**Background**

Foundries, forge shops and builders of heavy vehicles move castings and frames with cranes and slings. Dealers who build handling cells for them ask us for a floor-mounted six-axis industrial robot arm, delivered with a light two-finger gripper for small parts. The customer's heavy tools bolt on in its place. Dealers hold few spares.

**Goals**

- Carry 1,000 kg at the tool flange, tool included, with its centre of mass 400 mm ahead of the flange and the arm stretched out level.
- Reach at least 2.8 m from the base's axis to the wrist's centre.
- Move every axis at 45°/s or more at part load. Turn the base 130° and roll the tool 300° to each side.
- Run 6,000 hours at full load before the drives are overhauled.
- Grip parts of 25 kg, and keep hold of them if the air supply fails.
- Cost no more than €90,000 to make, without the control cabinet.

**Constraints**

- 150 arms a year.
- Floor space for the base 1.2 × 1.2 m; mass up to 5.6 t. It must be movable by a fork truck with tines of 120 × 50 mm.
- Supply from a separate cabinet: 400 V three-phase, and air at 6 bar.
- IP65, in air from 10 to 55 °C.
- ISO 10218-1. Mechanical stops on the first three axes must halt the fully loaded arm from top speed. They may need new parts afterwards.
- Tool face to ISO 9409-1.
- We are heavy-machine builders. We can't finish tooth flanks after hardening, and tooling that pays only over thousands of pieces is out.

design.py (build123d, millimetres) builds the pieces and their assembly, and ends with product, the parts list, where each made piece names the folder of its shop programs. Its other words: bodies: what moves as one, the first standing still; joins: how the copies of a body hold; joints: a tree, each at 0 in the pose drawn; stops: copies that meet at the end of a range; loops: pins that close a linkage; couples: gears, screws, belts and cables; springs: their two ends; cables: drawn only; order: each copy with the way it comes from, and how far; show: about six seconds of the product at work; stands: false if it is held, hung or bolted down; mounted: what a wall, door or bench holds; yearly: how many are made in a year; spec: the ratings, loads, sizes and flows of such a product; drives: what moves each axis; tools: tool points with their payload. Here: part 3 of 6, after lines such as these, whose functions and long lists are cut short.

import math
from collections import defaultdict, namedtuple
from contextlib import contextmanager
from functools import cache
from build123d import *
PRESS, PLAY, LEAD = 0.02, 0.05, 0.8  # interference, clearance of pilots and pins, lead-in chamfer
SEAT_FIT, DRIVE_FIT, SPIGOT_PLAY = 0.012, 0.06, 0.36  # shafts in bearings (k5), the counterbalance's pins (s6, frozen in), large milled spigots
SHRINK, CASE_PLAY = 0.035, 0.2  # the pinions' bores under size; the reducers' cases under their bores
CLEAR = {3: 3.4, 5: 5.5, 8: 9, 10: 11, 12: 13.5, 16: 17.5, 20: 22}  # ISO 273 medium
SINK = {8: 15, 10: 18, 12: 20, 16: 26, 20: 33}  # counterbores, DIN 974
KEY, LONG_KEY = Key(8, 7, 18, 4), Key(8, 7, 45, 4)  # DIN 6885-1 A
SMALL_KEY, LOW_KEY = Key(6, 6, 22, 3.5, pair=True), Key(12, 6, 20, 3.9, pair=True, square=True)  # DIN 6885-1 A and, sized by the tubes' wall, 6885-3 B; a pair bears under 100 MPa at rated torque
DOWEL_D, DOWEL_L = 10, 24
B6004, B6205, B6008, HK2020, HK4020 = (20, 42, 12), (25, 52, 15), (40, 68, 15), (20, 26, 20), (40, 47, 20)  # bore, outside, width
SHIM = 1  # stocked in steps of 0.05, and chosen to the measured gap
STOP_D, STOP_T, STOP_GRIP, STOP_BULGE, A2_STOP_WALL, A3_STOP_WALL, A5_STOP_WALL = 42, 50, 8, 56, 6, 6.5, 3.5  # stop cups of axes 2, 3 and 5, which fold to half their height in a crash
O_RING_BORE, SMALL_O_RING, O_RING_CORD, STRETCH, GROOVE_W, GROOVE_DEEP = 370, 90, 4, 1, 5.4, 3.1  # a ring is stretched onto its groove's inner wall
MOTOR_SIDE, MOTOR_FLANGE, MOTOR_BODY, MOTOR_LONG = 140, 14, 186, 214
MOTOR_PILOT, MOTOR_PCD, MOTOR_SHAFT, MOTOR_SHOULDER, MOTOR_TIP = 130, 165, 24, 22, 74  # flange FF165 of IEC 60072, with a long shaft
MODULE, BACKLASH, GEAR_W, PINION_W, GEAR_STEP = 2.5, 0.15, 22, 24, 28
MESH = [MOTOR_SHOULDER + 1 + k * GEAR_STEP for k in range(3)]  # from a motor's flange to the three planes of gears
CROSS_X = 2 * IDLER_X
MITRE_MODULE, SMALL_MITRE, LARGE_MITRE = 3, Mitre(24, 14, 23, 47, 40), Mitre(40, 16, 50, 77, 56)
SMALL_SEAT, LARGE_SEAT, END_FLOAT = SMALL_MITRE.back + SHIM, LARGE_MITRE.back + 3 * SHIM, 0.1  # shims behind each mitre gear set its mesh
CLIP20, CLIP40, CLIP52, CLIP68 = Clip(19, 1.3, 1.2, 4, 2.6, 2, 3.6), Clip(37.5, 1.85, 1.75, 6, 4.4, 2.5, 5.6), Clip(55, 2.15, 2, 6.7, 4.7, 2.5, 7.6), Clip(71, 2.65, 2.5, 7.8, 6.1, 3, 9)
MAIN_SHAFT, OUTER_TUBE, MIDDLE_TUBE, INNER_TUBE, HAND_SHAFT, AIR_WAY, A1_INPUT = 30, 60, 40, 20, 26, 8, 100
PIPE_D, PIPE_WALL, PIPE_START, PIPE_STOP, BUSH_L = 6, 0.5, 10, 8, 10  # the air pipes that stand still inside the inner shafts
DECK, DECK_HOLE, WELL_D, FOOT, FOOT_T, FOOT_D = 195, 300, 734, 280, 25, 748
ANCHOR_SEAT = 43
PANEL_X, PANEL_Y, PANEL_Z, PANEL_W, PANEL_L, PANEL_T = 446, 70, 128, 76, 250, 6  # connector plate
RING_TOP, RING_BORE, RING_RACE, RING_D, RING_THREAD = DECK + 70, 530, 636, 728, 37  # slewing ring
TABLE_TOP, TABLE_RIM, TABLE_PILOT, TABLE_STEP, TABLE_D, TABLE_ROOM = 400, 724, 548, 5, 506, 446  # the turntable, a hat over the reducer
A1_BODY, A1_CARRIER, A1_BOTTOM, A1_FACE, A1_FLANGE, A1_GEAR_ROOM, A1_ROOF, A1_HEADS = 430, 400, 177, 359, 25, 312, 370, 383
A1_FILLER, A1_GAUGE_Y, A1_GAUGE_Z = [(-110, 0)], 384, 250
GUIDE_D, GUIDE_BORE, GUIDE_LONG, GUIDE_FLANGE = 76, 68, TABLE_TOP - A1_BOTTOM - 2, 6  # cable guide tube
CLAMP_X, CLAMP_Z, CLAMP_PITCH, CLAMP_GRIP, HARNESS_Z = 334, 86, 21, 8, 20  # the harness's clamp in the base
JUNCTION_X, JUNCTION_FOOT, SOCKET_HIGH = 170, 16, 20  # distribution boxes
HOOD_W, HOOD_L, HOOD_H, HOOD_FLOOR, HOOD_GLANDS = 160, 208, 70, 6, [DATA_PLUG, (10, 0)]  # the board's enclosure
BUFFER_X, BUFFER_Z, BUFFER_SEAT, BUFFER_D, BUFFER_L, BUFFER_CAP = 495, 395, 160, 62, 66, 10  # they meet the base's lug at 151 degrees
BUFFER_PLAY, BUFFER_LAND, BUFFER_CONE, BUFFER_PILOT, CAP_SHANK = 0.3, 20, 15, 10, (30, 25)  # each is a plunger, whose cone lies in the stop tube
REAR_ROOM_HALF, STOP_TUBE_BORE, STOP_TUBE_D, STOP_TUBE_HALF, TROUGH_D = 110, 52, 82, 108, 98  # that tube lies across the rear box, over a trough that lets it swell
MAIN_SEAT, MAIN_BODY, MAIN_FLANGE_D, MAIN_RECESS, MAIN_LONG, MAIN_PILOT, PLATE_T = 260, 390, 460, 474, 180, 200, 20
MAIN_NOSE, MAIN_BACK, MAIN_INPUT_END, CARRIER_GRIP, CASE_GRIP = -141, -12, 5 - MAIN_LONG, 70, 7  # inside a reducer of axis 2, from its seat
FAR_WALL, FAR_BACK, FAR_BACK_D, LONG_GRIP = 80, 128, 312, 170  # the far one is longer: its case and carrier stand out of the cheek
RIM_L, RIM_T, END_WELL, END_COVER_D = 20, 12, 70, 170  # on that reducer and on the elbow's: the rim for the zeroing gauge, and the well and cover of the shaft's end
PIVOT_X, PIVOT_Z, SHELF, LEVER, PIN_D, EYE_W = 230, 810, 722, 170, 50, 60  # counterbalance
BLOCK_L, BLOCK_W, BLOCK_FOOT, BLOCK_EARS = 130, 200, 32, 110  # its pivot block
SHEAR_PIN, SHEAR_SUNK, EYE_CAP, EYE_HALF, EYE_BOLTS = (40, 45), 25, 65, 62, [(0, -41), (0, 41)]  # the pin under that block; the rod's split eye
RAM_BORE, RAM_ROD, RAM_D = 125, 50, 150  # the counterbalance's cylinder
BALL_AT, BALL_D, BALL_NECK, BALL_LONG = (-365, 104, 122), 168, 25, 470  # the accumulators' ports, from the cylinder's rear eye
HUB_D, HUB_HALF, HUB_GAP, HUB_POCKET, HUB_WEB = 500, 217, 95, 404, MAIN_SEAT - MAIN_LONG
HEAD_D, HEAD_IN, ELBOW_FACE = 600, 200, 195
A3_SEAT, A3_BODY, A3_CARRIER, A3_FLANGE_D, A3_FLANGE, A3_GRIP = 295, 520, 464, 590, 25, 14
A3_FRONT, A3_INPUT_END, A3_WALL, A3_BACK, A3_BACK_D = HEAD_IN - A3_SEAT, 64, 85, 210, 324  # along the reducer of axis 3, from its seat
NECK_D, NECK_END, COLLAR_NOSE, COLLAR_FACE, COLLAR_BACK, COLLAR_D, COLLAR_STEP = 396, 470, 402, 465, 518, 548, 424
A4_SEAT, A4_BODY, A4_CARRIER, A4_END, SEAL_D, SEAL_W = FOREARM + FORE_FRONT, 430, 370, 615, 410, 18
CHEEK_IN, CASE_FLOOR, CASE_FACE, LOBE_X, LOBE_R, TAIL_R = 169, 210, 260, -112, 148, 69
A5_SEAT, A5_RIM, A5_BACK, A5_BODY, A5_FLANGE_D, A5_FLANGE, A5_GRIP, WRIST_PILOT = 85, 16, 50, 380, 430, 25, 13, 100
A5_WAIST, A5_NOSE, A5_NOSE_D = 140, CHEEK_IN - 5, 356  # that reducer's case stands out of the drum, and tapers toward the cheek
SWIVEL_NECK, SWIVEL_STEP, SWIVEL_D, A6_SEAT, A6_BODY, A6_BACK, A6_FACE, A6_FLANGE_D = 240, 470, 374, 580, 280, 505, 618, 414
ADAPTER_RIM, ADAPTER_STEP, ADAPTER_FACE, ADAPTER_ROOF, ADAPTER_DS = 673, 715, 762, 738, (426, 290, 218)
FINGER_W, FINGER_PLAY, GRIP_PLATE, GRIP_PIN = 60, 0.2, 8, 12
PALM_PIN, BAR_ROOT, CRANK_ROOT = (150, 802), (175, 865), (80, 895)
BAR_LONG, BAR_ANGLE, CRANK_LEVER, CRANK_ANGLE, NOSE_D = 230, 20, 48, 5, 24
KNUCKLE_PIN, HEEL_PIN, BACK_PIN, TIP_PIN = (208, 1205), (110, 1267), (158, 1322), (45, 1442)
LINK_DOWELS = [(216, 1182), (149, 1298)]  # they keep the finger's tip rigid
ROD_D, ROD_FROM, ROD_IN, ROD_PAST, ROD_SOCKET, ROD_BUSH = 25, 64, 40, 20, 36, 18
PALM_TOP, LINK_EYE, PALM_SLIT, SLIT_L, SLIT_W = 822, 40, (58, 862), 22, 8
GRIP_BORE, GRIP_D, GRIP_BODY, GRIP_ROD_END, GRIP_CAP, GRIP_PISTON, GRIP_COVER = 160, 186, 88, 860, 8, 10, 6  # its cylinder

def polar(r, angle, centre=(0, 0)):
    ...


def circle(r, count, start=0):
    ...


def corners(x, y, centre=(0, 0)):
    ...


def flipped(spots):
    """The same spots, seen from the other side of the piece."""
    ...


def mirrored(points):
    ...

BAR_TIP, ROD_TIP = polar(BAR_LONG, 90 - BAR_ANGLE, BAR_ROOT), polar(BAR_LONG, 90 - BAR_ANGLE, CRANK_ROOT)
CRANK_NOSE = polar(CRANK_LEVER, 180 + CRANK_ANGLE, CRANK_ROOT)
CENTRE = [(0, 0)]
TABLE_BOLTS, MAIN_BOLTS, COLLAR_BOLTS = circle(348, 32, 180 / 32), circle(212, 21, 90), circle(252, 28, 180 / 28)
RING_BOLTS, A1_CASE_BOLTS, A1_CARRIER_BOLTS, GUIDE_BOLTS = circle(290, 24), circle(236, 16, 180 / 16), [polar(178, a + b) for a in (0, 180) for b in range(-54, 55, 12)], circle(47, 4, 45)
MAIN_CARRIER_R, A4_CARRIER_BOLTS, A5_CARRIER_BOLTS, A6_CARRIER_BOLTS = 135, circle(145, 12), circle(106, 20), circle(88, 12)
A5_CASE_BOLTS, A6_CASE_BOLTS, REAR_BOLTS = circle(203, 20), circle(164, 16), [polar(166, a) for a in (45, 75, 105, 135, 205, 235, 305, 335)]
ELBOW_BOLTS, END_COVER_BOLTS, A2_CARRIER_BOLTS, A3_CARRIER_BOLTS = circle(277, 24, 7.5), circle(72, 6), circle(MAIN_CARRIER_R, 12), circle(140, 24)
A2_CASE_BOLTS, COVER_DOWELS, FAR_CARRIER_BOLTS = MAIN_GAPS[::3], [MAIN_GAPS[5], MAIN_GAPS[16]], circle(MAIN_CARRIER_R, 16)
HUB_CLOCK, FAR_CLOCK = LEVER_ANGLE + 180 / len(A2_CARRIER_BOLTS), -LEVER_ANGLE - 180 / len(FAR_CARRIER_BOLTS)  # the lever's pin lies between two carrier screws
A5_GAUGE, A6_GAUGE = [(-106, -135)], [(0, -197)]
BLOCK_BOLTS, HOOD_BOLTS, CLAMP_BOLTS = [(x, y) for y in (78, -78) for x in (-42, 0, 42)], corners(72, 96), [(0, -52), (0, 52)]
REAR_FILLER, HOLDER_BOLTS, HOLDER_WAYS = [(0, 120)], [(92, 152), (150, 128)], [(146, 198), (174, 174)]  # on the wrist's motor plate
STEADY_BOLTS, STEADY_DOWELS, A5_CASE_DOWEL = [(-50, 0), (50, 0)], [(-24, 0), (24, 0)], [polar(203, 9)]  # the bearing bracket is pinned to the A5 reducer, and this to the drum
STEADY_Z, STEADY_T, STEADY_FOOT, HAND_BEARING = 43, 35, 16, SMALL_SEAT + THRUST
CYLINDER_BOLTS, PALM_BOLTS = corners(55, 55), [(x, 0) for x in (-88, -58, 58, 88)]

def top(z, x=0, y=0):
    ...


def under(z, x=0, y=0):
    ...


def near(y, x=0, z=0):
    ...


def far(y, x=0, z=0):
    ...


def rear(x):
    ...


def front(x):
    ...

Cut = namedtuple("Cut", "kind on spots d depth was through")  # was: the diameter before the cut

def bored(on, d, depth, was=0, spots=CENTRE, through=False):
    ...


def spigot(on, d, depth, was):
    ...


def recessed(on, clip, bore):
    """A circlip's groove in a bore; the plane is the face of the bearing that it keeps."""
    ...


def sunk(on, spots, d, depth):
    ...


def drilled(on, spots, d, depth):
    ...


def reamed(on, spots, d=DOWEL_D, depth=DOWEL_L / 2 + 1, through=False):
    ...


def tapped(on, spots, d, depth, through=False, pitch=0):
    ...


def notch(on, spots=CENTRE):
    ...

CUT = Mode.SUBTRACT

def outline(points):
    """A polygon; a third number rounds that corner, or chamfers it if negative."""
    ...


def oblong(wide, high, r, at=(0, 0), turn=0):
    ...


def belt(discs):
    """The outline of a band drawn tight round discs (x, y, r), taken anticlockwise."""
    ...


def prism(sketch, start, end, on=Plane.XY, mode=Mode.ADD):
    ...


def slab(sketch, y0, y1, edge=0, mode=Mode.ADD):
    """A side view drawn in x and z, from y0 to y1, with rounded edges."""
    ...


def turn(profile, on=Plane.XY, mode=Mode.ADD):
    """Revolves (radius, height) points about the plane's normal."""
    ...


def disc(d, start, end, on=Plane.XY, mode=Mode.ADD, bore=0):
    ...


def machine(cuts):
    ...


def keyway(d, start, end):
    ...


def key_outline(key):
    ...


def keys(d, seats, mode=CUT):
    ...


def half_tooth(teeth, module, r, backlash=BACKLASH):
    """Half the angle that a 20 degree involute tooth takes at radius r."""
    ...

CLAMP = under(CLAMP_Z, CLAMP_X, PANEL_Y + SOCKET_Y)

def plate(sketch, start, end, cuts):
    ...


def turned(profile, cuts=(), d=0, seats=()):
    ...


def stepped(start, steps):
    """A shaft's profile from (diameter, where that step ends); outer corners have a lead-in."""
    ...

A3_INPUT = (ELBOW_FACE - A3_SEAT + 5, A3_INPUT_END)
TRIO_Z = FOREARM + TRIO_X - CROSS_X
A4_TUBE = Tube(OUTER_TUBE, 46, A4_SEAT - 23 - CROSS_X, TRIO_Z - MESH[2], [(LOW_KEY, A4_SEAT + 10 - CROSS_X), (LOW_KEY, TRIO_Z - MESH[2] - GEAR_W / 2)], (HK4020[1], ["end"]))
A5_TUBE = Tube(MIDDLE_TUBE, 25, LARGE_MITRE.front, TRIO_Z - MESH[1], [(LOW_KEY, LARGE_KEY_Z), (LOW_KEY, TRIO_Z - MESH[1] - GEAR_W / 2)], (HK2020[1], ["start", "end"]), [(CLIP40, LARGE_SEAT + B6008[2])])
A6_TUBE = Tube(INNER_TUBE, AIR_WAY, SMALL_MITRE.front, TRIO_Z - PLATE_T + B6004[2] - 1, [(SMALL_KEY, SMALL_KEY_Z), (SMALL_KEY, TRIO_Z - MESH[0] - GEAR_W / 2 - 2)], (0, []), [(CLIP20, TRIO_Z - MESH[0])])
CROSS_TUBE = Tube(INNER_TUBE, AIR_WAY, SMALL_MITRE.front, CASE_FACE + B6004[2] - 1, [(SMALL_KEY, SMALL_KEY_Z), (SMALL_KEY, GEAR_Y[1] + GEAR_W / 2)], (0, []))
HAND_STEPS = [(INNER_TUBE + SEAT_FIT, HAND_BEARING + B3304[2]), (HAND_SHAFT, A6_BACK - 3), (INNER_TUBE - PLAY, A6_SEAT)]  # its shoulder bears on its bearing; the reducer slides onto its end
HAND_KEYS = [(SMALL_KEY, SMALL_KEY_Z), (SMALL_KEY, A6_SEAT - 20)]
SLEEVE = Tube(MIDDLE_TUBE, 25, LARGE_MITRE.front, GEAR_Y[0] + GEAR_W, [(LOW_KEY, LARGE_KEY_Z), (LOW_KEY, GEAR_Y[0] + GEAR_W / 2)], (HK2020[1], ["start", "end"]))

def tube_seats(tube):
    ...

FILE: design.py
def tube_shaft(tube):
    with BuildPart() as part:
        r = (tube.d + SEAT_FIT) / 2
        turn([(tube.bore / 2, tube.start), (r, tube.start, -0.4), (r, tube.end, -0.4), (tube.bore / 2, tube.end)])
        for start, end in tube_seats(tube):
            disc(tube.seats[0], start, end, mode=CUT)
        for clip, z in tube.clips:
            disc(tube.d + 1, z, z + clip.wide, mode=CUT, bore=clip.groove)
        keys(tube.d, tube.keys)
    return part.part


def make_a4_shaft():
    return tube_shaft(A4_TUBE)


def make_a5_shaft():
    return tube_shaft(A5_TUBE)


def make_a6_shaft():
    return tube_shaft(A6_TUBE)


def make_cross_shaft():
    return tube_shaft(CROSS_TUBE)


def make_cross_sleeve():
    return tube_shaft(SLEEVE)


def make_hand_shaft():
    return turned(stepped(SMALL_MITRE.front, HAND_STEPS), [drilled(top(A6_SEAT), CENTRE, AIR_WAY, A6_SEAT)], INNER_TUBE, HAND_KEYS)


LONG_PIPE, CROSS_PIPE, HAND_PIPE = TRIO_Z + PIPE_STOP, CASE_FACE + PLATE_T + PIPE_STOP, ADAPTER_ROOF - GRIP_BODY - PIPE_STOP - 1  # where each ends


def make_air_pipe(end):
    with BuildPart() as part:
        disc(PIPE_D, PIPE_START, end, bore=PIPE_D - 2 * PIPE_WALL)
    return part.part


def make_long_air_pipe():
    return make_air_pipe(LONG_PIPE)


def make_cross_air_pipe():
    return make_air_pipe(CROSS_PIPE)


def make_hand_air_pipe():
    return make_air_pipe(HAND_PIPE)


GUIDE = [(GUIDE_BORE / 2, -GUIDE_LONG, -1.5), ((GUIDE_D - 0.1) / 2, -GUIDE_LONG, -LEAD), ((GUIDE_D - 0.1) / 2, 0), (54, 0), (54, GUIDE_FLANGE, -0.5), (GUIDE_BORE / 2, GUIDE_FLANGE, -3)]
GUIDE_HOLES = [drilled(top(GUIDE_FLANGE), GUIDE_BOLTS, CLEAR[5], GUIDE_FLANGE)]


def make_cable_guide():
    return turned(GUIDE, GUIDE_HOLES)


LEVER_PIN_SHAPE = stepped(0.5 - HUB_WEB, [(PIN_D + DRIVE_FIT, HUB_WEB - 0.5)])
PIVOT_PIN_SHAPE = stepped(-BLOCK_EARS / 2, [(PIN_D + DRIVE_FIT, BLOCK_EARS / 2), (PIN_D + 8, BLOCK_EARS / 2 + 5)])
PIVOT_PIN_HOLE = tapped(under(-BLOCK_EARS / 2), CENTRE, 10, 30)


def make_lever_pin():
    return turned(LEVER_PIN_SHAPE)


def make_pivot_pin():
    return turned(PIVOT_PIN_SHAPE, [PIVOT_PIN_HOLE])


# The cups bear their drive's peak torque unharmed, and are renewed after a crash. A pair on A2 folds at up to 2 x 390 kN and takes 16.8 kJ; one on A5 folds at up to 200 kN and takes 4.0 kJ.
def stop_cup(wall):
    r = STOP_D / 2
    return [(CLEAR[10] / 2, 0), (r, 0), (r, STOP_T), (r - wall, STOP_T), (r - wall, STOP_GRIP), (CLEAR[10] / 2, STOP_GRIP)]


def make_a2_stop_cup():
    return turned(stop_cup(A2_STOP_WALL))


def make_a3_stop_cup():
    return turned(stop_cup(A3_STOP_WALL))


def make_a5_stop_cup():
    return turned(stop_cup(A5_STOP_WALL))


# ================================================================ stop of axis 1: the z of buffer and cap runs out from the rear box's boss
# The base's lug drives a buffer into the stop tube, which bears on the box's other wall and is widened at an even force: it takes 24.5 kJ in 60 mm.
# The cones get molybdenum paste
PILOT_D, BUFFER_SHANK, BUFFER_END = STOP_TUBE_BORE - BUFFER_PLAY, BUFFER_D - BUFFER_PLAY, BUFFER_L - BUFFER_CAP
CONE_L, NOSE_L = ((BUFFER_D - d) / 2 / math.tan(math.radians(BUFFER_CONE)) for d in (STOP_TUBE_BORE, PILOT_D))
CONE_AT, LAND_END = STOP_TUBE_HALF - BUFFER_SEAT, REAR_ROOM_HALF + BUFFER_LAND - BUFFER_SEAT  # the land behind the cone is pressed into the box's wall
BUFFER_SHAPE = [(0, CONE_AT - NOSE_L - BUFFER_PILOT), (PILOT_D / 2, CONE_AT - NOSE_L - BUFFER_PILOT, -LEAD), (PILOT_D / 2, CONE_AT - NOSE_L), (BUFFER_D / 2 + PRESS, CONE_AT),
                (BUFFER_D / 2 + PRESS, LAND_END), (BUFFER_SHANK / 2, LAND_END + 1), (BUFFER_SHANK / 2, BUFFER_END), (0, BUFFER_END)]
CAP_SEAT = bored(top(BUFFER_END), CAP_SHANK[0], CAP_SHANK[1] + 2)
CAP_SHAPE = [(0, BUFFER_END - CAP_SHANK[1]), (CAP_SHANK[0] / 2 + PLAY / 2, BUFFER_END - CAP_SHANK[1], -LEAD), (CAP_SHANK[0] / 2 + PLAY / 2, BUFFER_END), (BUFFER_SHANK / 2, BUFFER_END),
             (BUFFER_SHANK / 2, BUFFER_L, 6), (0, BUFFER_L)]
STOP_TUBE_END = [(BUFFER_D / 2 + PRESS, STOP_TUBE_HALF), (STOP_TUBE_BORE / 2, STOP_TUBE_HALF - CONE_L)]


def make_buffer():
    return turned(BUFFER_SHAPE, [CAP_SEAT])


def make_buffer_cap():  # the hard face that the lug strikes
    return turned(CAP_SHAPE)


def make_stop_tube():
    half = [(STOP_TUBE_D / 2, STOP_TUBE_HALF, -0.5), *STOP_TUBE_END]
    return turned([*half, *[(r, -z, *edge) for r, z, *edge in half[::-1]]])


# ================================================================ gripper: flat pieces lie in the fingers' plane, x out and y along
HALF, FREE = FINGER_W / 2, (FINGER_W - FINGER_PLAY) / 2


def pin_holes(z, spots, thick, d=GRIP_PIN):
    return reamed(top(z), spots, d, thick, through=True)


PALM = mirrored([(100, ADAPTER_FACE), (168, 786, 10), (168, PALM_TOP, 10)])
PALM_CUTS = [pin_holes(HALF, mirrored([PALM_PIN]), FINGER_W), tapped(top(HALF), [(0, PALM_PIN[1])], 8, 11), tapped(under(-HALF), [(0, -PALM_PIN[1])], 8, 11)]
PALM_HOLES = [drilled(far(PALM_TOP), CENTRE, 22, PALM_TOP - ADAPTER_FACE), drilled(far(PALM_TOP), PALM_BOLTS, CLEAR[10], PALM_TOP - ADAPTER_FACE), sunk(far(PALM_TOP), PALM_BOLTS, SINK[10], 19)]


def make_palm():
    return plate(outline(PALM), -HALF, HALF, PALM_CUTS + PALM_HOLES)


PALM_PLATE_PINS = [pin_holes(GRIP_PLATE, mirrored([PALM_PIN, BAR_ROOT, CRANK_ROOT]), GRIP_PLATE), drilled(top(GRIP_PLATE), [(0, PALM_PIN[1])], CLEAR[8], GRIP_PLATE)]
KNUCKLE_PINS = [pin_holes(GRIP_PLATE, [BAR_TIP, ROD_TIP, KNUCKLE_PIN], GRIP_PLATE), pin_holes(GRIP_PLATE, LINK_DOWELS[:1], GRIP_PLATE, 8)]
JAW_PLATE_PINS = [pin_holes(GRIP_PLATE, [HEEL_PIN, BACK_PIN, TIP_PIN], GRIP_PLATE), pin_holes(GRIP_PLATE, LINK_DOWELS[1:], GRIP_PLATE, 8)]


def palm_plate_outline():
    with BuildSketch(mode=Mode.PRIVATE) as sketch:
        add(outline(mirrored([(166, 780, 20), (202, 878, 20), (104, 914, 30)])))
        with Locations(*mirrored([PALM_SLIT])):
            SlotOverall(SLIT_L, SLIT_W, rotation=90, mode=CUT)
    return sketch.sketch


def knuckle_plate_outline():
    with BuildSketch(mode=Mode.PRIVATE) as sketch:
        add(belt([(*ROD_TIP, 21), (*BAR_TIP, 23), (*KNUCKLE_PIN, 20)]))
        add(belt([(190, 1124, 4), (226, 1113, 4), (209, 1158, 4)]), mode=CUT)
    return sketch.sketch


def jaw_plate_outline():
    return belt([(*HEEL_PIN, 17), (*BACK_PIN, 18), (*TIP_PIN, 17)])


def make_palm_plate():
    return plate(palm_plate_outline(), 0, GRIP_PLATE, PALM_PLATE_PINS)


def make_knuckle_plate():
    return plate(knuckle_plate_outline(), 0, GRIP_PLATE, KNUCKLE_PINS)


def make_jaw_plate():
    return plate(jaw_plate_outline(), 0, GRIP_PLATE, JAW_PLATE_PINS)


# Bar and crank: y runs from the root pin to the knuckle; on the rod, z does.
BAR = mirrored([(21, -20, 19), (21, 150, 1.5), (17, 156, 8), (17, BAR_LONG + 17, 16)])
BAR_CUTS = [pin_holes(FREE, [(0, 0), (0, BAR_LONG)], 2 * FREE)]


def make_finger_bar():
    return plate(outline(BAR), -FREE, FREE, BAR_CUTS)


CRANK_CUTS, CRANK_SOCKET = [pin_holes(FREE, CENTRE, 2 * FREE)], [reamed(far(ROD_FROM), CENTRE, ROD_D, ROD_IN), spigot(far(ROD_FROM), ROD_SOCKET, ROD_IN - 4, 2 * ROD_SOCKET)]


def crank_outline():
    aim = 180 + CRANK_ANGLE + BAR_ANGLE
    with BuildSketch(mode=Mode.PRIVATE) as sketch:
        add(outline(mirrored([(ROD_SOCKET / 2 + 1, -19, 18), (ROD_SOCKET / 2 + 1, ROD_FROM, 0.5)])))
        Rectangle(CRANK_LEVER, 14, rotation=aim, align=(Align.MIN, Align.CENTER))  # the lever that the drawbar works
        with Locations(polar(CRANK_LEVER, aim)):
            Circle((NOSE_D - PLAY) / 2)
        offset(amount=8.5)
        offset(amount=-8.5)
    return sketch.sketch


def make_finger_crank():
    return plate(crank_outline(), -FREE, FREE, CRANK_CUTS + CRANK_SOCKET)


ROD = stepped(ROD_FROM - ROD_IN, [(ROD_D + 2 * PRESS, BAR_LONG + ROD_PAST)])  # it has no shoulder, and is pressed to the floor of its socket
ROD_EYE = [Cut("drill", far(ROD_D / 2, 0, BAR_LONG), CENTRE, ROD_BUSH, ROD_D, ROD_BUSH - 0.2, True)]
EYE_BUSH, EYE_BUSH_BORE = stepped(-FREE, [(ROD_BUSH + 1.5 * PRESS, FREE)]), pin_holes(FREE, CENTRE, 2 * FREE)


def make_finger_rod():
    return turned(ROD, ROD_EYE)


def make_eye_bush():  # it bears on its pin from plate to plate
    return turned(EYE_BUSH, [EYE_BUSH_BORE])


LINK = [(204, 1166), (230, 1174), (168, 1326), (136, 1316), (132, 1292), (188, 1205)]
LINK_CUTS = [pin_holes(HALF, [KNUCKLE_PIN, BACK_PIN], FINGER_W), pin_holes(HALF, LINK_DOWELS, FINGER_W, 8)]


def link_outline():
    with BuildSketch(mode=Mode.PRIVATE) as sketch:
        add(outline([(*p, 8) for p in LINK]))
        with Locations(KNUCKLE_PIN, BACK_PIN):
            Circle(LINK_EYE / 2)
        offset(amount=8.5)
        offset(amount=-8.5)
    return sketch.sketch


def make_finger_link():
    return plate(link_outline(), -HALF, HALF, LINK_CUTS)


JAW_HEEL, JAW_SLANT, JAW_PITCH, JAW_TEETH = (100, 1172), 17, 38, 6
JAW_CUTS = [pin_holes(HALF, [HEEL_PIN, TIP_PIN], FINGER_W)]


def jaw_outline():
    face = []
    for k in range(JAW_TEETH):
        face += [(*polar(k * JAW_PITCH, 90 + JAW_SLANT, JAW_HEEL), 1), (*polar(8, JAW_SLANT, polar((k + 0.35) * JAW_PITCH, 90 + JAW_SLANT, JAW_HEEL)), 8.5)]
    return outline([*face, (*polar(JAW_TEETH * JAW_PITCH, 90 + JAW_SLANT, JAW_HEEL), 1), (28, 1456, 4), (60, 1458, 12), (62, 1430, 8), (56, 1416, 8.5), (128, 1272, 20), (128, 1172, 6)])


def make_jaw():
    return plate(jaw_outline(), -HALF, HALF, JAW_CUTS)


DRAW_LOW, DRAW_HIGH = CRANK_NOSE[1] - NOSE_D / 2, CRANK_NOSE[1] + NOSE_D / 2
DRAWBAR = mirrored([(42, GRIP_ROD_END, 3), (42, DRAW_LOW, 2), (14, DRAW_LOW, 8.5), (14, DRAW_HIGH, 8.5), (42, DRAW_HIGH, 2), (42, GRIP_ROD_END + 54, 3)])
DRAWBAR_HOLES = [drilled(far(GRIP_ROD_END + 54), CENTRE, CLEAR[12], 54), sunk(far(GRIP_ROD_END + 54), CENTRE, SINK[12], 14)]


def make_drawbar():
    return plate(outline(DRAWBAR), -FREE, FREE, DRAWBAR_HOLES)


PIN_LONG = FINGER_W + 2 * GRIP_PLATE
FINGER_PIN = [(0, -PIN_LONG), ((GRIP_PIN - PLAY) / 2, -PIN_LONG, -0.4), ((GRIP_PIN - PLAY) / 2, 0), (9, 0), (9, 5, 4), (0, 5)]
FINGER_PIN_HOLE = tapped(under(-PIN_LONG), CENTRE, 8, 19)


def make_finger_pin():
    return turned(FINGER_PIN, [FINGER_PIN_HOLE])


# ================================================================ bought parts
def hexagon(across, start, end, on=Plane.XY, mode=Mode.ADD):
    prism(outline(circle(across / math.sqrt(3), 6)), start, end, on, mode)


def holes(on, spots, d, depth):
    machine([sunk(on, spots, d, depth)])


def make_cap_screw(d, long):
    """ISO 4762."""
    head, socket = {3: (5.5, 2.5), 5: (8.5, 4), 10: (16, 8), 12: (18, 10), 16: (24, 14), 20: (30, 17), 24: (36, 19)}[d]
    with BuildPart() as part:
        turn([(0, -long), (d / 2, -long), (d / 2, 0), (head / 2, 0), (head / 2, d, -d / 10), (0, d)])
        hexagon(socket, 0.45 * d, d, mode=CUT)
    return part.part


def make_button_screw(d, long):
    """ISO 7380."""
    head, high = 1.75 * d, 0.55 * d
    with BuildPart() as part:
        turn([(0, -long), (d / 2, -long), (d / 2, 0), (head / 2, 0), (head / 2, 0.15 * high), (0.36 * head, high, 0.5 * d), (0, high)])
        hexagon(0.6 * d, 0.4 * high, high, mode=CUT)
    return part.part


def make_anchor_screw():
    return make_button_screw(20, ANCHOR_SEAT)  # without the length that lies in the foundation


def make_ring(bore, d, wide):
    with BuildPart() as part:
        disc(d, 0, wide, bore=bore)
    return part.part


def make_dowel(d, long):
    return turned([(0, 0), (d / 2, 0, -0.6), (d / 2, long, -0.6), (0, long)])


def make_diamond_pin():
    with BuildPart() as part:
        shank, head = (DOWEL_D + SHRINK) / 2, (DOWEL_D - PRESS) / 2
        turn([(0, 0), (shank, 0, -0.6), (shank, DOWEL_L / 2), (head, DOWEL_L / 2), (head, DOWEL_L, -0.6), (0, DOWEL_L)])
        for side in (-1, 1):
            prism(outline([(side * 3.5, 0), (side * 1, 6), (side * 6, 6), (side * 6, -6), (side * 1, -6)]), DOWEL_L / 2, DOWEL_L, mode=CUT)
    return part.part


def make_key(key):
    with BuildPart() as part:
        prism(key_outline(key), 0, key.high)
    return part.part


def make_shaft_circlip(clip):
    r, across = clip.groove / 2, clip.gap / 2 + clip.hole
    with BuildPart() as part:
        with BuildSketch() as flat:
            with Locations((0, 0.2 * clip.back)):
                Circle(r + 0.8 * clip.back)  # off centre: the ring thins toward its lugs
            with Locations((-across, -0.6 * r), (across, -0.6 * r)):
                Rectangle(2 * clip.hole, r + clip.lug, align=(Align.CENTER, Align.MAX))
            Circle(r + clip.lug, mode=Mode.INTERSECT)
            Circle(r, mode=CUT)
            Rectangle(clip.gap, r + 2 * clip.lug, align=(Align.CENTER, Align.MAX), mode=CUT)
            fillet(flat.vertices(), 0.15 * clip.back)
            with Locations(*mirrored([(across, -math.sqrt((r + clip.lug - clip.hole) ** 2 - across**2))])):
                Circle(clip.hole / 2, mode=CUT)
        extrude(amount=clip.thick)
    return part.part


def make_bore_circlip(clip):
    r, across = clip.groove / 2, clip.gap / 2 + clip.hole
    with BuildPart() as part:
        with BuildSketch():
            Circle(r)
            with Locations((0, -0.2 * clip.back)):
                Circle(r - 0.8 * clip.back, mode=CUT)
            Rectangle(clip.gap + 4 * clip.hole, r, align=(Align.CENTER, Align.MAX))
            Circle(r, mode=Mode.INTERSECT)
            Circle(r - clip.lug, mode=CUT)
            Rectangle(clip.gap, 2 * r, align=(Align.CENTER, Align.MAX), mode=CUT)
            with Locations(*mirrored([(across, -math.sqrt((r - clip.lug + clip.hole) ** 2 - across**2))])):
                Circle(clip.hole / 2, mode=CUT)
        extrude(amount=clip.thick)
    return part.part


def make_o_ring(bore):
    with BuildPart() as part:
        Torus((bore + O_RING_CORD) / 2, O_RING_CORD / 2)
    return part.part

def make_shaft_seal(bore, d, wide):
    r, out, wall = bore / 2, d / 2, wide / 6
    return turned([(out, 0), (out, wide), (out - wall, wide), (out - wall, wall), (r + 2 * wall, wall), (r + wall, wide - wall - 1), (r, wide - 2 * wall), (r + wall, 0)])


def race(r, z0, z1, rib):
    """The parting between two rings of a bearing, with the rolling elements drawn as a rib."""
    mid = (z0 + z1) / 2
    return [(r, z0), (r, mid - rib), (r + rib, mid), (r, mid + rib), (r, z1)]


def make_bearing_ring(size, outer):
    bore, d, wide = size
    r, rib = bore / 2 + 0.2 * (d - bore), 0.1 * (d - bore)
    edge = d / 2 if outer else bore / 2
    return turned([(edge, 0), *race(r + PLAY * outer, 0, wide, rib), (edge, wide)])


HK2020_BORE = 20  # shaft diameter, inside the needles
HK2020_OD = 26  # outside diameter, once pressed in
HK2020_L = 20  # width
HK2020_NEEDLE = 2  # needle diameter
HK2020_N = 26  # needles
HK2020_WALL = 1.0  # cup wall


def make_hk2020_cup():
    with BuildPart() as cup:
        Cylinder(HK2020_OD / 2, HK2020_L)
        fillet(cup.edges().filter_by(GeomType.CIRCLE), 0.8 * HK2020_WALL)  # drawn and rolled over
        Cylinder(HK2020_OD / 2 - HK2020_WALL, HK2020_L - 2 * HK2020_WALL, mode=Mode.SUBTRACT)
        Cylinder(HK2020_BORE / 2 + 0.2 * HK2020_NEEDLE, HK2020_L, mode=Mode.SUBTRACT)  # the lips keep the cage in
    return Pos(0, 0, HK2020_L / 2) * cup.part


def make_hk2020_needles():
    middle, room = (HK2020_BORE + HK2020_NEEDLE) / 2, HK2020_L - 2 * HK2020_WALL
    with BuildPart() as needles:
        Cylinder(middle + 0.25 * HK2020_NEEDLE, room - 0.2)  # the cage
        Cylinder(middle - 0.2 * HK2020_NEEDLE, room, mode=Mode.SUBTRACT)
        with PolarLocations(middle, HK2020_N):
            Cylinder(HK2020_NEEDLE / 2 - 0.01, room - 0.4 * HK2020_NEEDLE - 0.6)
    return Pos(0, 0, HK2020_L / 2) * needles.part


HK4020_BORE = 40  # shaft diameter, inside the needles
HK4020_OD = 47  # outside diameter, once pressed in
HK4020_L = 20  # width
HK4020_NEEDLE = 2.5  # needle diameter
HK4020_N = 41  # needles
HK4020_WALL = 1.0  # cup wall


def make_hk4020_cup():
    with BuildPart() as cup:
        Cylinder(HK4020_OD / 2, HK4020_L)
        fillet(cup.edges().filter_by(GeomType.CIRCLE), 0.8 * HK4020_WALL)  # drawn and rolled over
        Cylinder(HK4020_OD / 2 - HK4020_WALL, HK4020_L - 2 * HK4020_WALL, mode=Mode.SUBTRACT)
        Cylinder(HK4020_BORE / 2 + 0.2 * HK4020_NEEDLE, HK4020_L, mode=Mode.SUBTRACT)  # the lips keep the cage in
    return Pos(0, 0, HK4020_L / 2) * cup.part


def make_hk4020_needles():
    middle, room = (HK4020_BORE + HK4020_NEEDLE) / 2, HK4020_L - 2 * HK4020_WALL
    with BuildPart() as needles:
        Cylinder(middle + 0.25 * HK4020_NEEDLE, room - 0.2)  # the cage
        Cylinder(middle - 0.2 * HK4020_NEEDLE, room, mode=Mode.SUBTRACT)
        with PolarLocations(middle, HK4020_N):
            Cylinder(HK4020_NEEDLE / 2 - 0.01, room - 0.4 * HK4020_NEEDLE - 0.6)
    return Pos(0, 0, HK4020_L / 2) * needles.part


def make_slewing_ring(outer):
    with BuildPart() as part:
        way = race(RING_RACE / 2 + PLAY * outer, DECK + 5, RING_TOP - 5, 14)[1:4]
        r, edge, low, high = (way[0][0], RING_D / 2, DECK + 5, RING_TOP) if outer else (way[0][0], RING_BORE / 2, DECK, RING_TOP - 5)
        turn([(edge, low), (r, low), *way, (r, high), (edge, high)])
        if outer:
            holes(top(high), TABLE_BOLTS, 16, RING_THREAD)
            machine([notch(far(RING_D / 2, 0, A1_GAUGE_Z))])
        else:
            holes(top(high), RING_BOLTS, CLEAR[16], high - low)
            holes(top(high), RING_BOLTS, SINK[16], 13)
    return part.part


def make_mitre_gear(mitre, bore):
    """Straight bevel teeth, 1 to 1; the apex is the origin."""
    m, pitch, side = MITRE_MODULE, MITRE_MODULE * mitre.teeth / 2, math.sqrt(0.5)
    toe, rim = 1 - mitre.face * side / pitch, []
    for k in range(mitre.teeth):
        for hand, heights in ((-1, (-1.25, 0, 1)), (1, (1, 0, -1.25))):
            for h in heights:
                r, z, spur = pitch + h * m * side, pitch - h * m * side, pitch / side + h * m
                rim.append(polar(r / z, 360 * k / mitre.teeth + hand * half_tooth(mitre.teeth / side, m, spur) * spur / r))
    with BuildPart() as part:
        loft([Face(Wire.make_polygon([(x * z, y * z, z) for x, y in rim])) for z in (toe * pitch - 4, pitch + 4)], ruled=True)
        turn([(0, 2 * toe * pitch), (2 * toe * pitch, 0), (2 * pitch, 0), (0, 2 * pitch)], mode=Mode.INTERSECT)
        turn([(0, mitre.front), (mitre.front * (pitch - m) / (pitch + m), mitre.front), (pitch - 8, pitch + 4), (mitre.hub / 2, pitch + 4), (mitre.hub / 2, mitre.back - 1), (bore / 2 + 5, mitre.back - 1),
              (bore / 2 + 5, mitre.back), (0, mitre.back)])
        disc(bore, 0, mitre.back, mode=CUT)
        keyway(bore, 0, mitre.back)
    return part.part


MOTOR_BOLTS = circle(MOTOR_PCD / 2, 4, 45)
MOTOR_PLUG = (0, MOTOR_SIDE / 2 + 20, MOTOR_BODY - 14)
MOTOR_SEAMS, CAP_SCREWS = (MOTOR_FLANGE + 14, MOTOR_BODY - 30), corners(49, 25)


def motor_outline(side):
    """Square, with a flute down each corner for the screws."""
    with BuildSketch(mode=Mode.PRIVATE) as sketch:
        add(outline([(x, y, -20) for x, y in corners(side / 2, side / 2)]))
        with Locations(*MOTOR_BOLTS):
            Circle(10, mode=CUT)
    return sketch.sketch


def make_motor_stator():
    with BuildPart() as part:
        prism(oblong(MOTOR_SIDE, MOTOR_SIDE, 12), 0, MOTOR_FLANGE)
        prism(motor_outline(MOTOR_SIDE - 4), MOTOR_FLANGE, MOTOR_BODY)
        turn([(0, -4), ((MOTOR_PILOT - PLAY) / 2, -4, -LEAD), ((MOTOR_PILOT - PLAY) / 2, 0), (0, 0)])
        turn([(0, -24), (11, -24), (11, -10), (8, -8), (7, 0), (0, 0)], far(MOTOR_PLUG[1], 0, MOTOR_PLUG[2]))
        holes(top(MOTOR_FLANGE), MOTOR_BOLTS, CLEAR[10], MOTOR_FLANGE)
        for z in MOTOR_SEAMS:
            prism(motor_outline(MOTOR_SIDE) - motor_outline(MOTOR_SIDE - 6), z, z + 1.5, mode=CUT)
        disc(92, 12, MOTOR_BODY - 16, mode=CUT)
        disc(30 + PLAY, -4, MOTOR_BODY, mode=CUT)
    return part.part


def make_motor_cap():
    with BuildPart() as part:
        prism(motor_outline(MOTOR_SIDE), MOTOR_BODY, MOTOR_LONG - 12)
        prism(outline([(x, y, -28) for x, y in corners(64, 64)]), MOTOR_LONG - 12, MOTOR_LONG)
        chamfer(part.edges().group_by(Axis.Z)[-1], 3)
        turn([(0, MOTOR_LONG), (18, MOTOR_LONG), (18, MOTOR_LONG + 14, 10), (0, MOTOR_LONG + 14)])
        for spot in CAP_SCREWS:
            disc(11, -6, 0, top(MOTOR_LONG, *spot), CUT, bore=8.5)
            hexagon(4, -4, 0, top(MOTOR_LONG, *spot), CUT)
    return part.part


def make_motor_rotor():
    with BuildPart() as part:
        turn(stepped(-MOTOR_TIP, [(MOTOR_SHAFT + SEAT_FIT, -MOTOR_SHOULDER), (30, 12.2), (90, MOTOR_BODY - 16.2), (30, MOTOR_BODY - 2)]))
        keys(MOTOR_SHAFT, [(LONG_KEY, -(MOTOR_TIP + MOTOR_SHOULDER) / 2)], Mode.ADD)
    return part.part


# Cycloidal reducers, each a case, an output carrier and an input; discs, cranks, pins and seals lie inside and are not drawn.
# They are made to order for the robot's housings.
MAIN_CARRIER, GEAR_WELL = 344, 224


def rim_plane(carrier, wall, turned_by, out=RIM_T - 1):
    """Where the zeroing gauge stands on a case's rim, or with out = 0 its notch on the carrier."""
    return Plane((*polar(carrier / 2 + out, turned_by), wall + RIM_L / 2), (0, 0, 1), (*polar(1, turned_by), 0))


A2_GAUGE, A3_GAUGE = rim_plane(MAIN_CARRIER, FAR_WALL, FAR_CLOCK), rim_plane(A3_CARRIER, A3_WALL, 90)  # over their notches when the lower arm is upright, and the forearm square to it


def gauge_seat(on):
    holes(on.offset(2), CENTRE, 18, 2)
    holes(on, CENTRE, 8, RIM_T)


def make_a2_case():
    with BuildPart() as part:
        r = (MAIN_BODY - CASE_PLAY) / 2
        turn([*race(MAIN_CARRIER / 2 + PLAY, MAIN_NOSE, PLATE_T, 8), (MAIN_FLANGE_D / 2, PLATE_T), (MAIN_FLANGE_D / 2, 0), (r, 0), (r, MAIN_NOSE, -2)])
        holes(top(PLATE_T), MAIN_BOLTS + A2_CASE_BOLTS, CLEAR[12], PLATE_T)
        holes(top(PLATE_T), A2_CASE_BOLTS, SINK[12], PLATE_T - CASE_GRIP)
        holes(top(PLATE_T), COVER_DOWELS, DOWEL_D, DOWEL_L / 2)
    return part.part


def main_carrier(face, flank, well, floor, bolts, grip):
    """Its gear, or the end of its shaft, lies in a well in its back."""
    with BuildPart() as part:
        r, back = (MAIN_PILOT - PLAY) / 2, flank[-1][1]
        turn([(30, face - 6), (r, face - 6, -LEAD), (r, face), (MAIN_CARRIER / 2, face), *flank, (well / 2, back), (well / 2, floor), *race(30, face + 5, floor, 5)[:0:-1]])
        holes(top(back), bolts, CLEAR[20], back - face)
        holes(top(back), bolts, SINK[20], back - face - grip)
    return part.part


def long_carrier(face, front, d, wall, back, back_d, floor, bolts):
    """It stands out of its case at the back, where it carries the cover."""
    shoulder = [(MAIN_CARRIER / 2, front), (d / 2, front)] if d > MAIN_CARRIER else []
    flank = [*shoulder, *race(d / 2, front, wall, 8)[1:4], (d / 2, wall + RIM_L + 4), (back_d / 2, back)]
    with BuildPart() as part:
        add(main_carrier(face, flank, END_WELL, floor, bolts, LONG_GRIP))
        holes(top(back), END_COVER_BOLTS, 10, 23)
        machine([notch(rim_plane(d, wall, 0, 0))])
    return part.part


def make_a2_carrier():
    return main_carrier(-MAIN_LONG, [*race(MAIN_CARRIER / 2, MAIN_NOSE, PLATE_T, 8)[1:4], (MAIN_CARRIER / 2, PLATE_T - 1)], GEAR_WELL, MAIN_BACK, A2_CARRIER_BOLTS, CARRIER_GRIP)


def long_case_end(carrier, front, wall, r):
    """From the bore's front over the rim to the body."""
    return [*race(carrier / 2 + PLAY, front, wall, 8)[:4], (carrier / 2 + PLAY, wall + RIM_L), (carrier / 2 + RIM_T, wall + RIM_L, -1), (carrier / 2 + RIM_T, wall), (r, wall, 6)]


def make_a2_far_case():
    with BuildPart() as part:
        r = (MAIN_BODY - CASE_PLAY) / 2
        turn([*long_case_end(MAIN_CARRIER, MAIN_NOSE, FAR_WALL, r), (r, PLATE_T), (MAIN_FLANGE_D / 2, PLATE_T), (MAIN_FLANGE_D / 2, 0), (r, 0), (r, MAIN_NOSE, -2)])
        holes(top(PLATE_T), MAIN_BOLTS + A2_CASE_BOLTS, CLEAR[12], PLATE_T)
        gauge_seat(A2_GAUGE)
    return part.part


def make_a2_far_carrier():
    return long_carrier(-MAIN_LONG, MAIN_NOSE, MAIN_CARRIER, FAR_WALL, FAR_BACK, FAR_BACK_D, MAIN_BACK, FAR_CARRIER_BOLTS)


def make_a3_case():
    with BuildPart() as part:
        r = (A3_BODY - CASE_PLAY) / 2
        turn([*long_case_end(A3_CARRIER, A3_FRONT, A3_WALL, r), (r, A3_FLANGE), (A3_FLANGE_D / 2, A3_FLANGE, 3), (A3_FLANGE_D / 2, 0), (r, 0), (r, A3_FRONT, -2)])
        holes(top(A3_FLANGE), ELBOW_BOLTS, CLEAR[16], A3_FLANGE)
        holes(top(A3_FLANGE), ELBOW_BOLTS, SINK[16], A3_FLANGE - A3_GRIP)
        gauge_seat(A3_GAUGE)
    return part.part


def make_a3_carrier():
    return long_carrier(ELBOW_FACE - A3_SEAT, A3_FRONT, A3_CARRIER, A3_WALL, A3_BACK, A3_BACK_D, A3_INPUT_END, A3_CARRIER_BOLTS)


def reducer_input(bore, r, start, end):
    with BuildPart() as part:
        turn([(bore / 2, start), *race(r - PLAY, start, end, 5), (bore / 2, end)])
        keyway(bore, start, end)
    return part.part


def make_a2_input():
    return reducer_input(MAIN_SHAFT, 30, MAIN_INPUT_END, MAIN_BACK)


def make_a3_input():
    return reducer_input(MAIN_SHAFT, 30, *A3_INPUT)


A1_GEAR_Z, A1_FLOOR, A1_RIM = TABLE_TOP - MESH[1] - GEAR_W, A1_BOTTOM + 10, A1_FACE - 17


def make_a1_case():  # its flange centres the slewing ring
    with BuildPart() as part:
        r, pilot = (A1_BODY - CASE_PLAY) / 2, (RING_BORE - PLAY) / 2
        turn([(56, A1_BOTTOM), (r, A1_BOTTOM, -2), (r, DECK), (pilot, DECK), (pilot, DECK + A1_FLANGE, -2), (r, DECK + A1_FLANGE), (r, A1_RIM), *race(A1_CARRIER / 2, A1_FLOOR, A1_RIM, 8)[::-1], (56, A1_FLOOR)])
        holes(top(DECK + A1_FLANGE), A1_CASE_BOLTS, CLEAR[16], A1_FLANGE)
    return part.part


def make_a1_carrier():
    with BuildPart() as part:
        r, floor, face = A1_CARRIER / 2 - PLAY, A1_GEAR_Z - 5, A1_FACE - SHIM
        turn([(r, A1_FLOOR + 1), *race(r, A1_FLOOR, A1_RIM, 8)[1:4], (r, face, -LEAD), (A1_GEAR_ROOM / 2, face), (A1_GEAR_ROOM / 2, floor), *race(56, A1_FLOOR + 1, floor, 5)[::-1]])
        holes(top(face), A1_CARRIER_BOLTS, 16, 32)
    return part.part


def make_a1_input():  # it stands above the oil, as a dry well for the cables
    with BuildPart() as part:
        r = (A1_INPUT + PRESS) / 2
        turn([(41, A1_BOTTOM), (56 - PLAY, A1_BOTTOM), *race(56 - PLAY, A1_FLOOR + 1, A1_GEAR_Z - 5, 5)[1:4], (56 - PLAY, A1_GEAR_Z), (r, A1_GEAR_Z), (r, A1_ROOF - 1, -LEAD), (41, A1_ROOF - 1)])
        keys(A1_INPUT, [(LOW_KEY, A1_GEAR_Z + GEAR_W / 2)], Mode.ADD)
    return part.part


A4_INPUT = (520, A4_END)  # the A4 reducer lies along the wrist's x
A4_NOSE, A4_LIP = CROSS_X + LARGE_SEAT, 7  # the face of the bearing in its nose, and the lip for that bearing's circlip


def make_a4_case():
    with BuildPart() as part:
        r, nose = (A4_BODY - CASE_PLAY) / 2, COLLAR_BACK - 8
        turn([*race(A4_CARRIER / 2 + PLAY, nose, A4_END - 10, 8), (42, A4_END - 10), (42, A4_END), (r, A4_END, -2), (r, A4_SEAT), (COLLAR_D / 2, A4_SEAT, -1), (COLLAR_D / 2, COLLAR_BACK, -1), (r, COLLAR_BACK), (r, nose, -LEAD)])
        holes(top(A4_SEAT), COLLAR_BOLTS, CLEAR[12], A4_SEAT - COLLAR_BACK)
        holes(top(A4_END), A4_CARRIER_BOLTS, 36, 10)
    return part.part


def make_a4_carrier():
    with BuildPart() as part:
        r, back, seat = (MAIN_PILOT - PLAY) / 2, A4_END - 11, A4_NOSE + B6008[2]
        turn([((B6008[1] - PRESS) / 2, A4_NOSE - A4_LIP, -LEAD), (46, A4_NOSE - A4_LIP), (46, NECK_END - 6), (r, NECK_END - 6, -LEAD), (r, NECK_END), (A4_CARRIER / 2, NECK_END, -2), *race(A4_CARRIER / 2, COLLAR_BACK - 8, A4_END - 10, 8)[1:4],
              (A4_CARRIER / 2, back), (42, back), *race(42, *A4_INPUT, 5)[3:0:-1], (42, A4_INPUT[0] - 2), (29, A4_INPUT[0] - 2), (29, seat), ((B6008[1] - PRESS) / 2, seat)])
        holes(top(back), A4_CARRIER_BOLTS, CLEAR[20], back - NECK_END)
        holes(top(back), A4_CARRIER_BOLTS, SINK[20], back - NECK_END - CARRIER_GRIP)
        machine([recessed(under(A4_NOSE), CLIP68, B6008[1])])
    return part.part


def make_a4_input():
    return reducer_input(OUTER_TUBE, 42, *A4_INPUT)


A5_CARRIER, A5_SHIELD, A5_WELL, A5_WALL, A6_CARRIER = 330, A5_BACK + 16, 204, 10, 244


def make_a5_case():  # the hand's mitre gears lie in a well in its back
    with BuildPart() as part:
        r, well, flange = (A5_BODY - CASE_PLAY) / 2, A5_WELL / 2, A5_SEAT + A5_FLANGE
        turn([(25, A5_BACK), (well, A5_BACK), (well, A5_RIM), (r, A5_RIM, -2), (r, A5_SEAT), (A5_FLANGE_D / 2, A5_SEAT), (A5_FLANGE_D / 2, flange), (r, flange), (r, A5_WAIST), (A5_NOSE_D / 2, A5_NOSE),
              *race(A5_CARRIER / 2 + PLAY, A5_RIM + A5_WALL, A5_NOSE, 8)[::-1], (well + A5_WALL, A5_RIM + A5_WALL), (well + A5_WALL, A5_SHIELD), (25, A5_SHIELD)])
        holes(top(flange), A5_CASE_BOLTS, CLEAR[12], A5_FLANGE)
        holes(top(flange), A5_CASE_BOLTS, SINK[12], A5_FLANGE - A5_GRIP)
        holes(under(A5_BACK, 0, -STEADY_Z - STEADY_T / 2), STEADY_BOLTS, 10, A5_SHIELD - A5_BACK)
        holes(under(A5_BACK, 0, -STEADY_Z - STEADY_T / 2), STEADY_DOWELS, DOWEL_D, DOWEL_L / 2)
        holes(under(A5_SEAT), flipped(A5_CASE_DOWEL), DOWEL_D, DOWEL_L / 2 + 1)
        machine([notch(top(A5_NOSE), [(-y, x) for x, y in A5_GAUGE])])
    return part.part


def make_a5_carrier():
    with BuildPart() as part:
        r, well, rim = (WRIST_PILOT - PLAY) / 2, A5_WELL / 2 + A5_WALL + 1, A5_RIM + A5_WALL
        turn([(well, A5_SHIELD + 1), (well, rim + 1), (A5_CARRIER / 2, rim + 1), *race(A5_CARRIER / 2, rim, A5_NOSE, 8)[1:4], (A5_CARRIER / 2, CHEEK_IN - 3), (136, CHEEK_IN - 3), (136, CHEEK_IN), (r, CHEEK_IN),
              (r, CHEEK_IN + 6, -LEAD), *race(25, A5_SHIELD + 1, CHEEK_IN + 6, 5)[::-1]])
        holes(top(CHEEK_IN), A5_CARRIER_BOLTS, 16, 32)
    return part.part


def make_a5_input():
    with BuildPart() as part:
        r = (MIDDLE_TUBE + PRESS) / 2
        turn([(HK2020[1] / 2, A5_BACK), (25 - PLAY, A5_BACK), *race(25 - PLAY, A5_SHIELD + 1, CHEEK_IN + 6, 5)[1:4], (25 - PLAY, CASE_FLOOR), (r, CASE_FLOOR), (r, SLEEVE.end), (HK2020[1] / 2, SLEEVE.end)])
        keys(MIDDLE_TUBE, SLEEVE.keys[1:], Mode.ADD)
    return part.part


A6_INPUT = (A6_BACK, A6_FACE - 10)


def make_a6_case():
    with BuildPart() as part:
        r, face = (A6_BODY - CASE_PLAY) / 2, A6_SEAT + PLATE_T
        turn([(22, A6_BACK), (r, A6_BACK, -2), (r, A6_SEAT), (A6_FLANGE_D / 2, A6_SEAT, 4), (A6_FLANGE_D / 2, face, 4), *race(A6_CARRIER / 2 + PLAY, A6_BACK + 10, face, 8)[::-1], (22, A6_BACK + 10)])
        holes(top(face), A6_CASE_BOLTS, CLEAR[12], PLATE_T)
        holes(under(A6_SEAT), A6_GAUGE, 8, PLATE_T)
    return part.part


def make_a6_carrier():
    with BuildPart() as part:
        r = (WRIST_PILOT - PLAY) / 2
        turn([(A6_CARRIER / 2, A6_BACK + 11), *race(A6_CARRIER / 2, A6_BACK + 10, A6_SEAT + PLATE_T, 8)[1:4], (A6_CARRIER / 2, A6_FACE), (r, A6_FACE), (r, A6_FACE + 6, -LEAD), (22, A6_FACE + 6),
              *race(22, *A6_INPUT, 5)[3:0:-1], (22, A6_BACK + 11)])
        holes(top(A6_FACE), A6_CARRIER_BOLTS, 16, 40)
    return part.part


def make_a6_input():
    return reducer_input(INNER_TUBE, 22, *A6_INPUT)


# The counterbalance: its rear eye is the origin, and its rod points to -x.
BALL_SPOTS, MANIFOLD = [(side * BALL_AT[1], BALL_AT[2]) for side in (-1, 1)], 50


def make_balancer_barrel():
    with BuildPart() as part:
        turn([(0, 70), (RAM_D / 2, 70, 10), (RAM_D / 2, 500, 8), (0, 500)], front(0))
        slab(outline([(-80, -50), (50, -50, 49), (50, 50, 49), (-80, 50)]), -EYE_W / 2, EYE_W / 2)
        slab(oblong(MANIFOLD, 96, 8, (BALL_AT[0] - MANIFOLD / 2, BALL_AT[2] - 24)), -BALL_AT[1] - 25, BALL_AT[1] + 25)
        prism(belt([(0, 0, 60), *[(*spot, BALL_D / 2 + 6) for spot in BALL_SPOTS[::-1]]]), -225, -200, rear(0))  # the accumulators' cradle
        holes(rear(-200), BALL_SPOTS, BALL_D + CASE_PLAY, 25)
        turn([(0, 95), (RAM_BORE / 2, 95), (RAM_BORE / 2, 450), (RAM_ROD / 2, 450), (RAM_ROD / 2, 500), (0, 500)], front(0), CUT)
        disc(PIN_D + DRIVE_FIT + PLAY, -EYE_W, EYE_W, far(0), CUT)
        holes(rear(BALL_AT[0]), BALL_SPOTS, 20, 24)
        for y, across in ((-60, 19), (60, 27)):  # filling valve, relief valve and gauge
            hexagon(across, 0, 26, top(BALL_AT[2] + 24, BALL_AT[0] - MANIFOLD / 2, y))
        disc(32, 0, 24, top(BALL_AT[2] + 24, BALL_AT[0] - MANIFOLD / 2))
    return part.part


def make_balancer_rod():
    with BuildPart() as part:
        rod, piston = RAM_ROD / 2 - PLAY, RAM_BORE / 2 - PLAY
        turn([(0, 30), (rod, 30), (rod, 470), (piston, 470), (piston, 530), (0, 530)], rear(0))
        prism(oblong(EYE_W, 2 * EYE_HALF, 10), 0, EYE_CAP, rear(0))
        disc(PIN_D + DRIVE_FIT + PLAY, -EYE_W, EYE_W, far(0), CUT)
        holes(front(0), EYE_BOLTS, 24, 42)
    return part.part


def make_balancer_cap():  # it frees the rod without the lever's pin coming out
    with BuildPart() as part:
        prism(oblong(EYE_W, 2 * EYE_HALF, 10), 0, EYE_CAP, front(0))
        disc(PIN_D + DRIVE_FIT + PLAY, -EYE_W, EYE_W, far(0), CUT)
        holes(front(-EYE_CAP), EYE_BOLTS, 25, EYE_CAP)
    return part.part


def make_accumulator():
    with BuildPart() as part:
        r = BALL_D / 2
        turn([(0, -20), (10, -20), (10, 0), (18, 0), (18, BALL_NECK), (r, BALL_NECK, r - 20), (r, BALL_LONG, r - 20), (0, BALL_LONG)])
        disc(BALL_D + 3, BALL_LONG - r - 2, BALL_LONG - r + 2)
    return part.part


def make_oil_plug():
    with BuildPart() as part:
        turn([(0, -14), (8, -14), (8, 0), (15, 0), (15, 7, 3), (0, 7)])
        hexagon(10, -2, 7, mode=CUT)
    return part.part


def make_gauge_cartridge():  # the zeroing gauge screws on in place of its cap, and feels for the notch below
    with BuildPart() as part:
        turn([(0, -9), (4, -9), (4, 0), (8, 0), (8, 14, -1), (0, 14)])
        hexagon(6, 8, 14, mode=CUT)
        disc(4, -9, 6, mode=CUT)
    return part.part


def make_blanking_plug():
    with BuildPart() as part:
        turn([(0, -9), (4, -9), (4, 0), (8, 0), (8, 14, -1), (0, 14)])
        hexagon(6, 8, 14, mode=CUT)
    return part.part


GLAND_LONG, FITTING_HIGH = 66, 20


def make_conduit_gland():
    with BuildPart() as part:
        turn([(10, -14), (12.5, -14), (12.5, 0), (21, 0), (21, GLAND_LONG, -3), (15.5, GLAND_LONG), (15.5, 20), (10, 20)])
        hexagon(44, 0, 12)
        hexagon(46, 24, 56)
        disc(31, 20, GLAND_LONG, mode=CUT)
        disc(20, 0, 20, mode=CUT)
    return part.part


def make_distribution_box(box, bolts):
    with BuildPart() as part:
        prism(oblong(box.long + 48, 40, 8), 0, JUNCTION_FOOT)
        prism(oblong(box.long, box.wide, 8), 0, box.high)
        for x, y, d in box.sockets:
            turn([(0, 0), (d / 2, 0), (d / 2, SOCKET_HIGH, -2), (0, SOCKET_HIGH)], top(box.high, x, y))
        holes(top(JUNCTION_FOOT), bolts, CLEAR[10], JUNCTION_FOOT)
    return part.part


def make_harness_clamp():  # its two halves are drawn as one
    with BuildPart() as part:
        way = CLAMP.origin.Z - HARNESS_Z
        prism(oblong(30, 134, 4), 0, way + 14)
        holes(top(way + 14), CLAMP_BOLTS, CLEAR[10], way + 14)
        holes(top(way + 14), CLAMP_BOLTS, SINK[10], way + 14 - CLAMP_GRIP)
        holes(rear(15), [(k * CLAMP_PITCH, way) for k in (-1, 0, 1)], 20, 30)
    return part.part


HOLDER_FOOT, HOLDER_T = 6, 24


def make_conduit_holder():
    with BuildPart() as part:
        prism(belt([(*HOLDER_BOLTS[0], 8), (*HOLDER_BOLTS[1], 8), (*HOLDER_WAYS[1], 20), (*HOLDER_WAYS[0], 20)]), 0, HOLDER_FOOT)
        prism(belt([(*spot, 20) for spot in HOLDER_WAYS]), HOLDER_FOOT, HOLDER_T)
        holes(top(HOLDER_T), HOLDER_WAYS, 30, HOLDER_T)
        holes(top(HOLDER_FOOT), HOLDER_BOLTS, CLEAR[5], HOLDER_FOOT)
    return part.part


def make_motor_socket():
    with BuildPart() as part:
        prism(oblong(44, 122, 4), 0, 10)
        prism(oblong(42, 96, 5), 10, 32)
        prism(oblong(26, 88, 5), -PANEL_T, 0)
        prism(oblong(34, 86, 3), 18, 32, mode=CUT)
        holes(top(10), corners(16, 55), CLEAR[5], 10)
    return part.part


def panel_fitting(thread, across, high, mouth):
    with BuildPart() as part:
        turn([(0, -PANEL_T), (thread / 2, -PANEL_T), (thread / 2, high), (mouth / 2, high), (mouth / 2, PIPE_STOP), (0, PIPE_STOP)])
        hexagon(across, 0, 7)
    return part.part


def make_data_socket():
    return panel_fitting(25, 29, 26, 20)


def make_air_fitting():
    with BuildPart() as part:
        add(panel_fitting(12, 17, FITTING_HIGH, 6))
        disc(4, -PANEL_T, FITTING_HIGH, mode=CUT)
    return part.part


def make_pipe_union():
    with BuildPart() as part:
        add(panel_fitting(12, 17, FITTING_HIGH, 6))
        disc(PIPE_D - PRESS, -PANEL_T, FITTING_HIGH, mode=CUT)
    return part.part


def make_rotary_union():
    with BuildPart() as part:
        add(panel_fitting(12, 17, FITTING_HIGH, PIPE_D + PLAY))
        disc(4, -PANEL_T, FITTING_HIGH, mode=CUT)
    return part.part


def make_rotary_elbow():  # one pipe is gripped, the other turns in a seal
    with BuildPart() as part:
        prism(outline([(-6, -6, 6), (22, -6), (22, 6), (6, 6, 2), (6, 22), (-6, 22)]), -6, 6, near(0))
        for on, bore, start in ((top(0), PIPE_D - PRESS, PIPE_START), (rear(0), PIPE_D + PLAY, PIPE_START - 1)):
            disc(bore, start, 22, on, CUT)
            disc(4, -2.5, start, on, CUT)
    return part.part


def make_cable_gland(thread, bore):
    with BuildPart() as part:
        turn([(0, -6), (thread / 2, -6), (thread / 2, FITTING_HIGH, 2), (0, FITTING_HIGH)])
        for start, end in ((0, 4.6), (9, 16)):
            hexagon(thread + 2, start, end)
        disc(bore, -6, FITTING_HIGH, mode=CUT)
    return part.part


def make_earth_stud():
    with BuildPart() as part:
        disc(8, -FITTING_HIGH, FITTING_HIGH)
        for start in (0, 8.5):
            hexagon(13, start, start + 6.5)
    return part.part

def make_board_enclosure():  # its gasket is left out
    with BuildPart() as part:
        prism(oblong(HOOD_W, HOOD_L, 8), -HOOD_H, 0)
        prism(outline([(x, y, -22) for x, y in corners(HOOD_W / 2 - 3, HOOD_L / 2 - 3)]), HOOD_FLOOR - HOOD_H, 0, mode=CUT)
        holes(top(0), HOOD_BOLTS, 5, 16)
        holes(under(-HOOD_H), HOOD_GLANDS, 20, HOOD_FLOOR)
    return part.part


def make_sealing_grommet():  # its steel insert is left out
    return turned([(2.9, 0), (22.45, 0), (22.45, 10), (20.4, 10), (20.4, 2), (2.9, 2)])
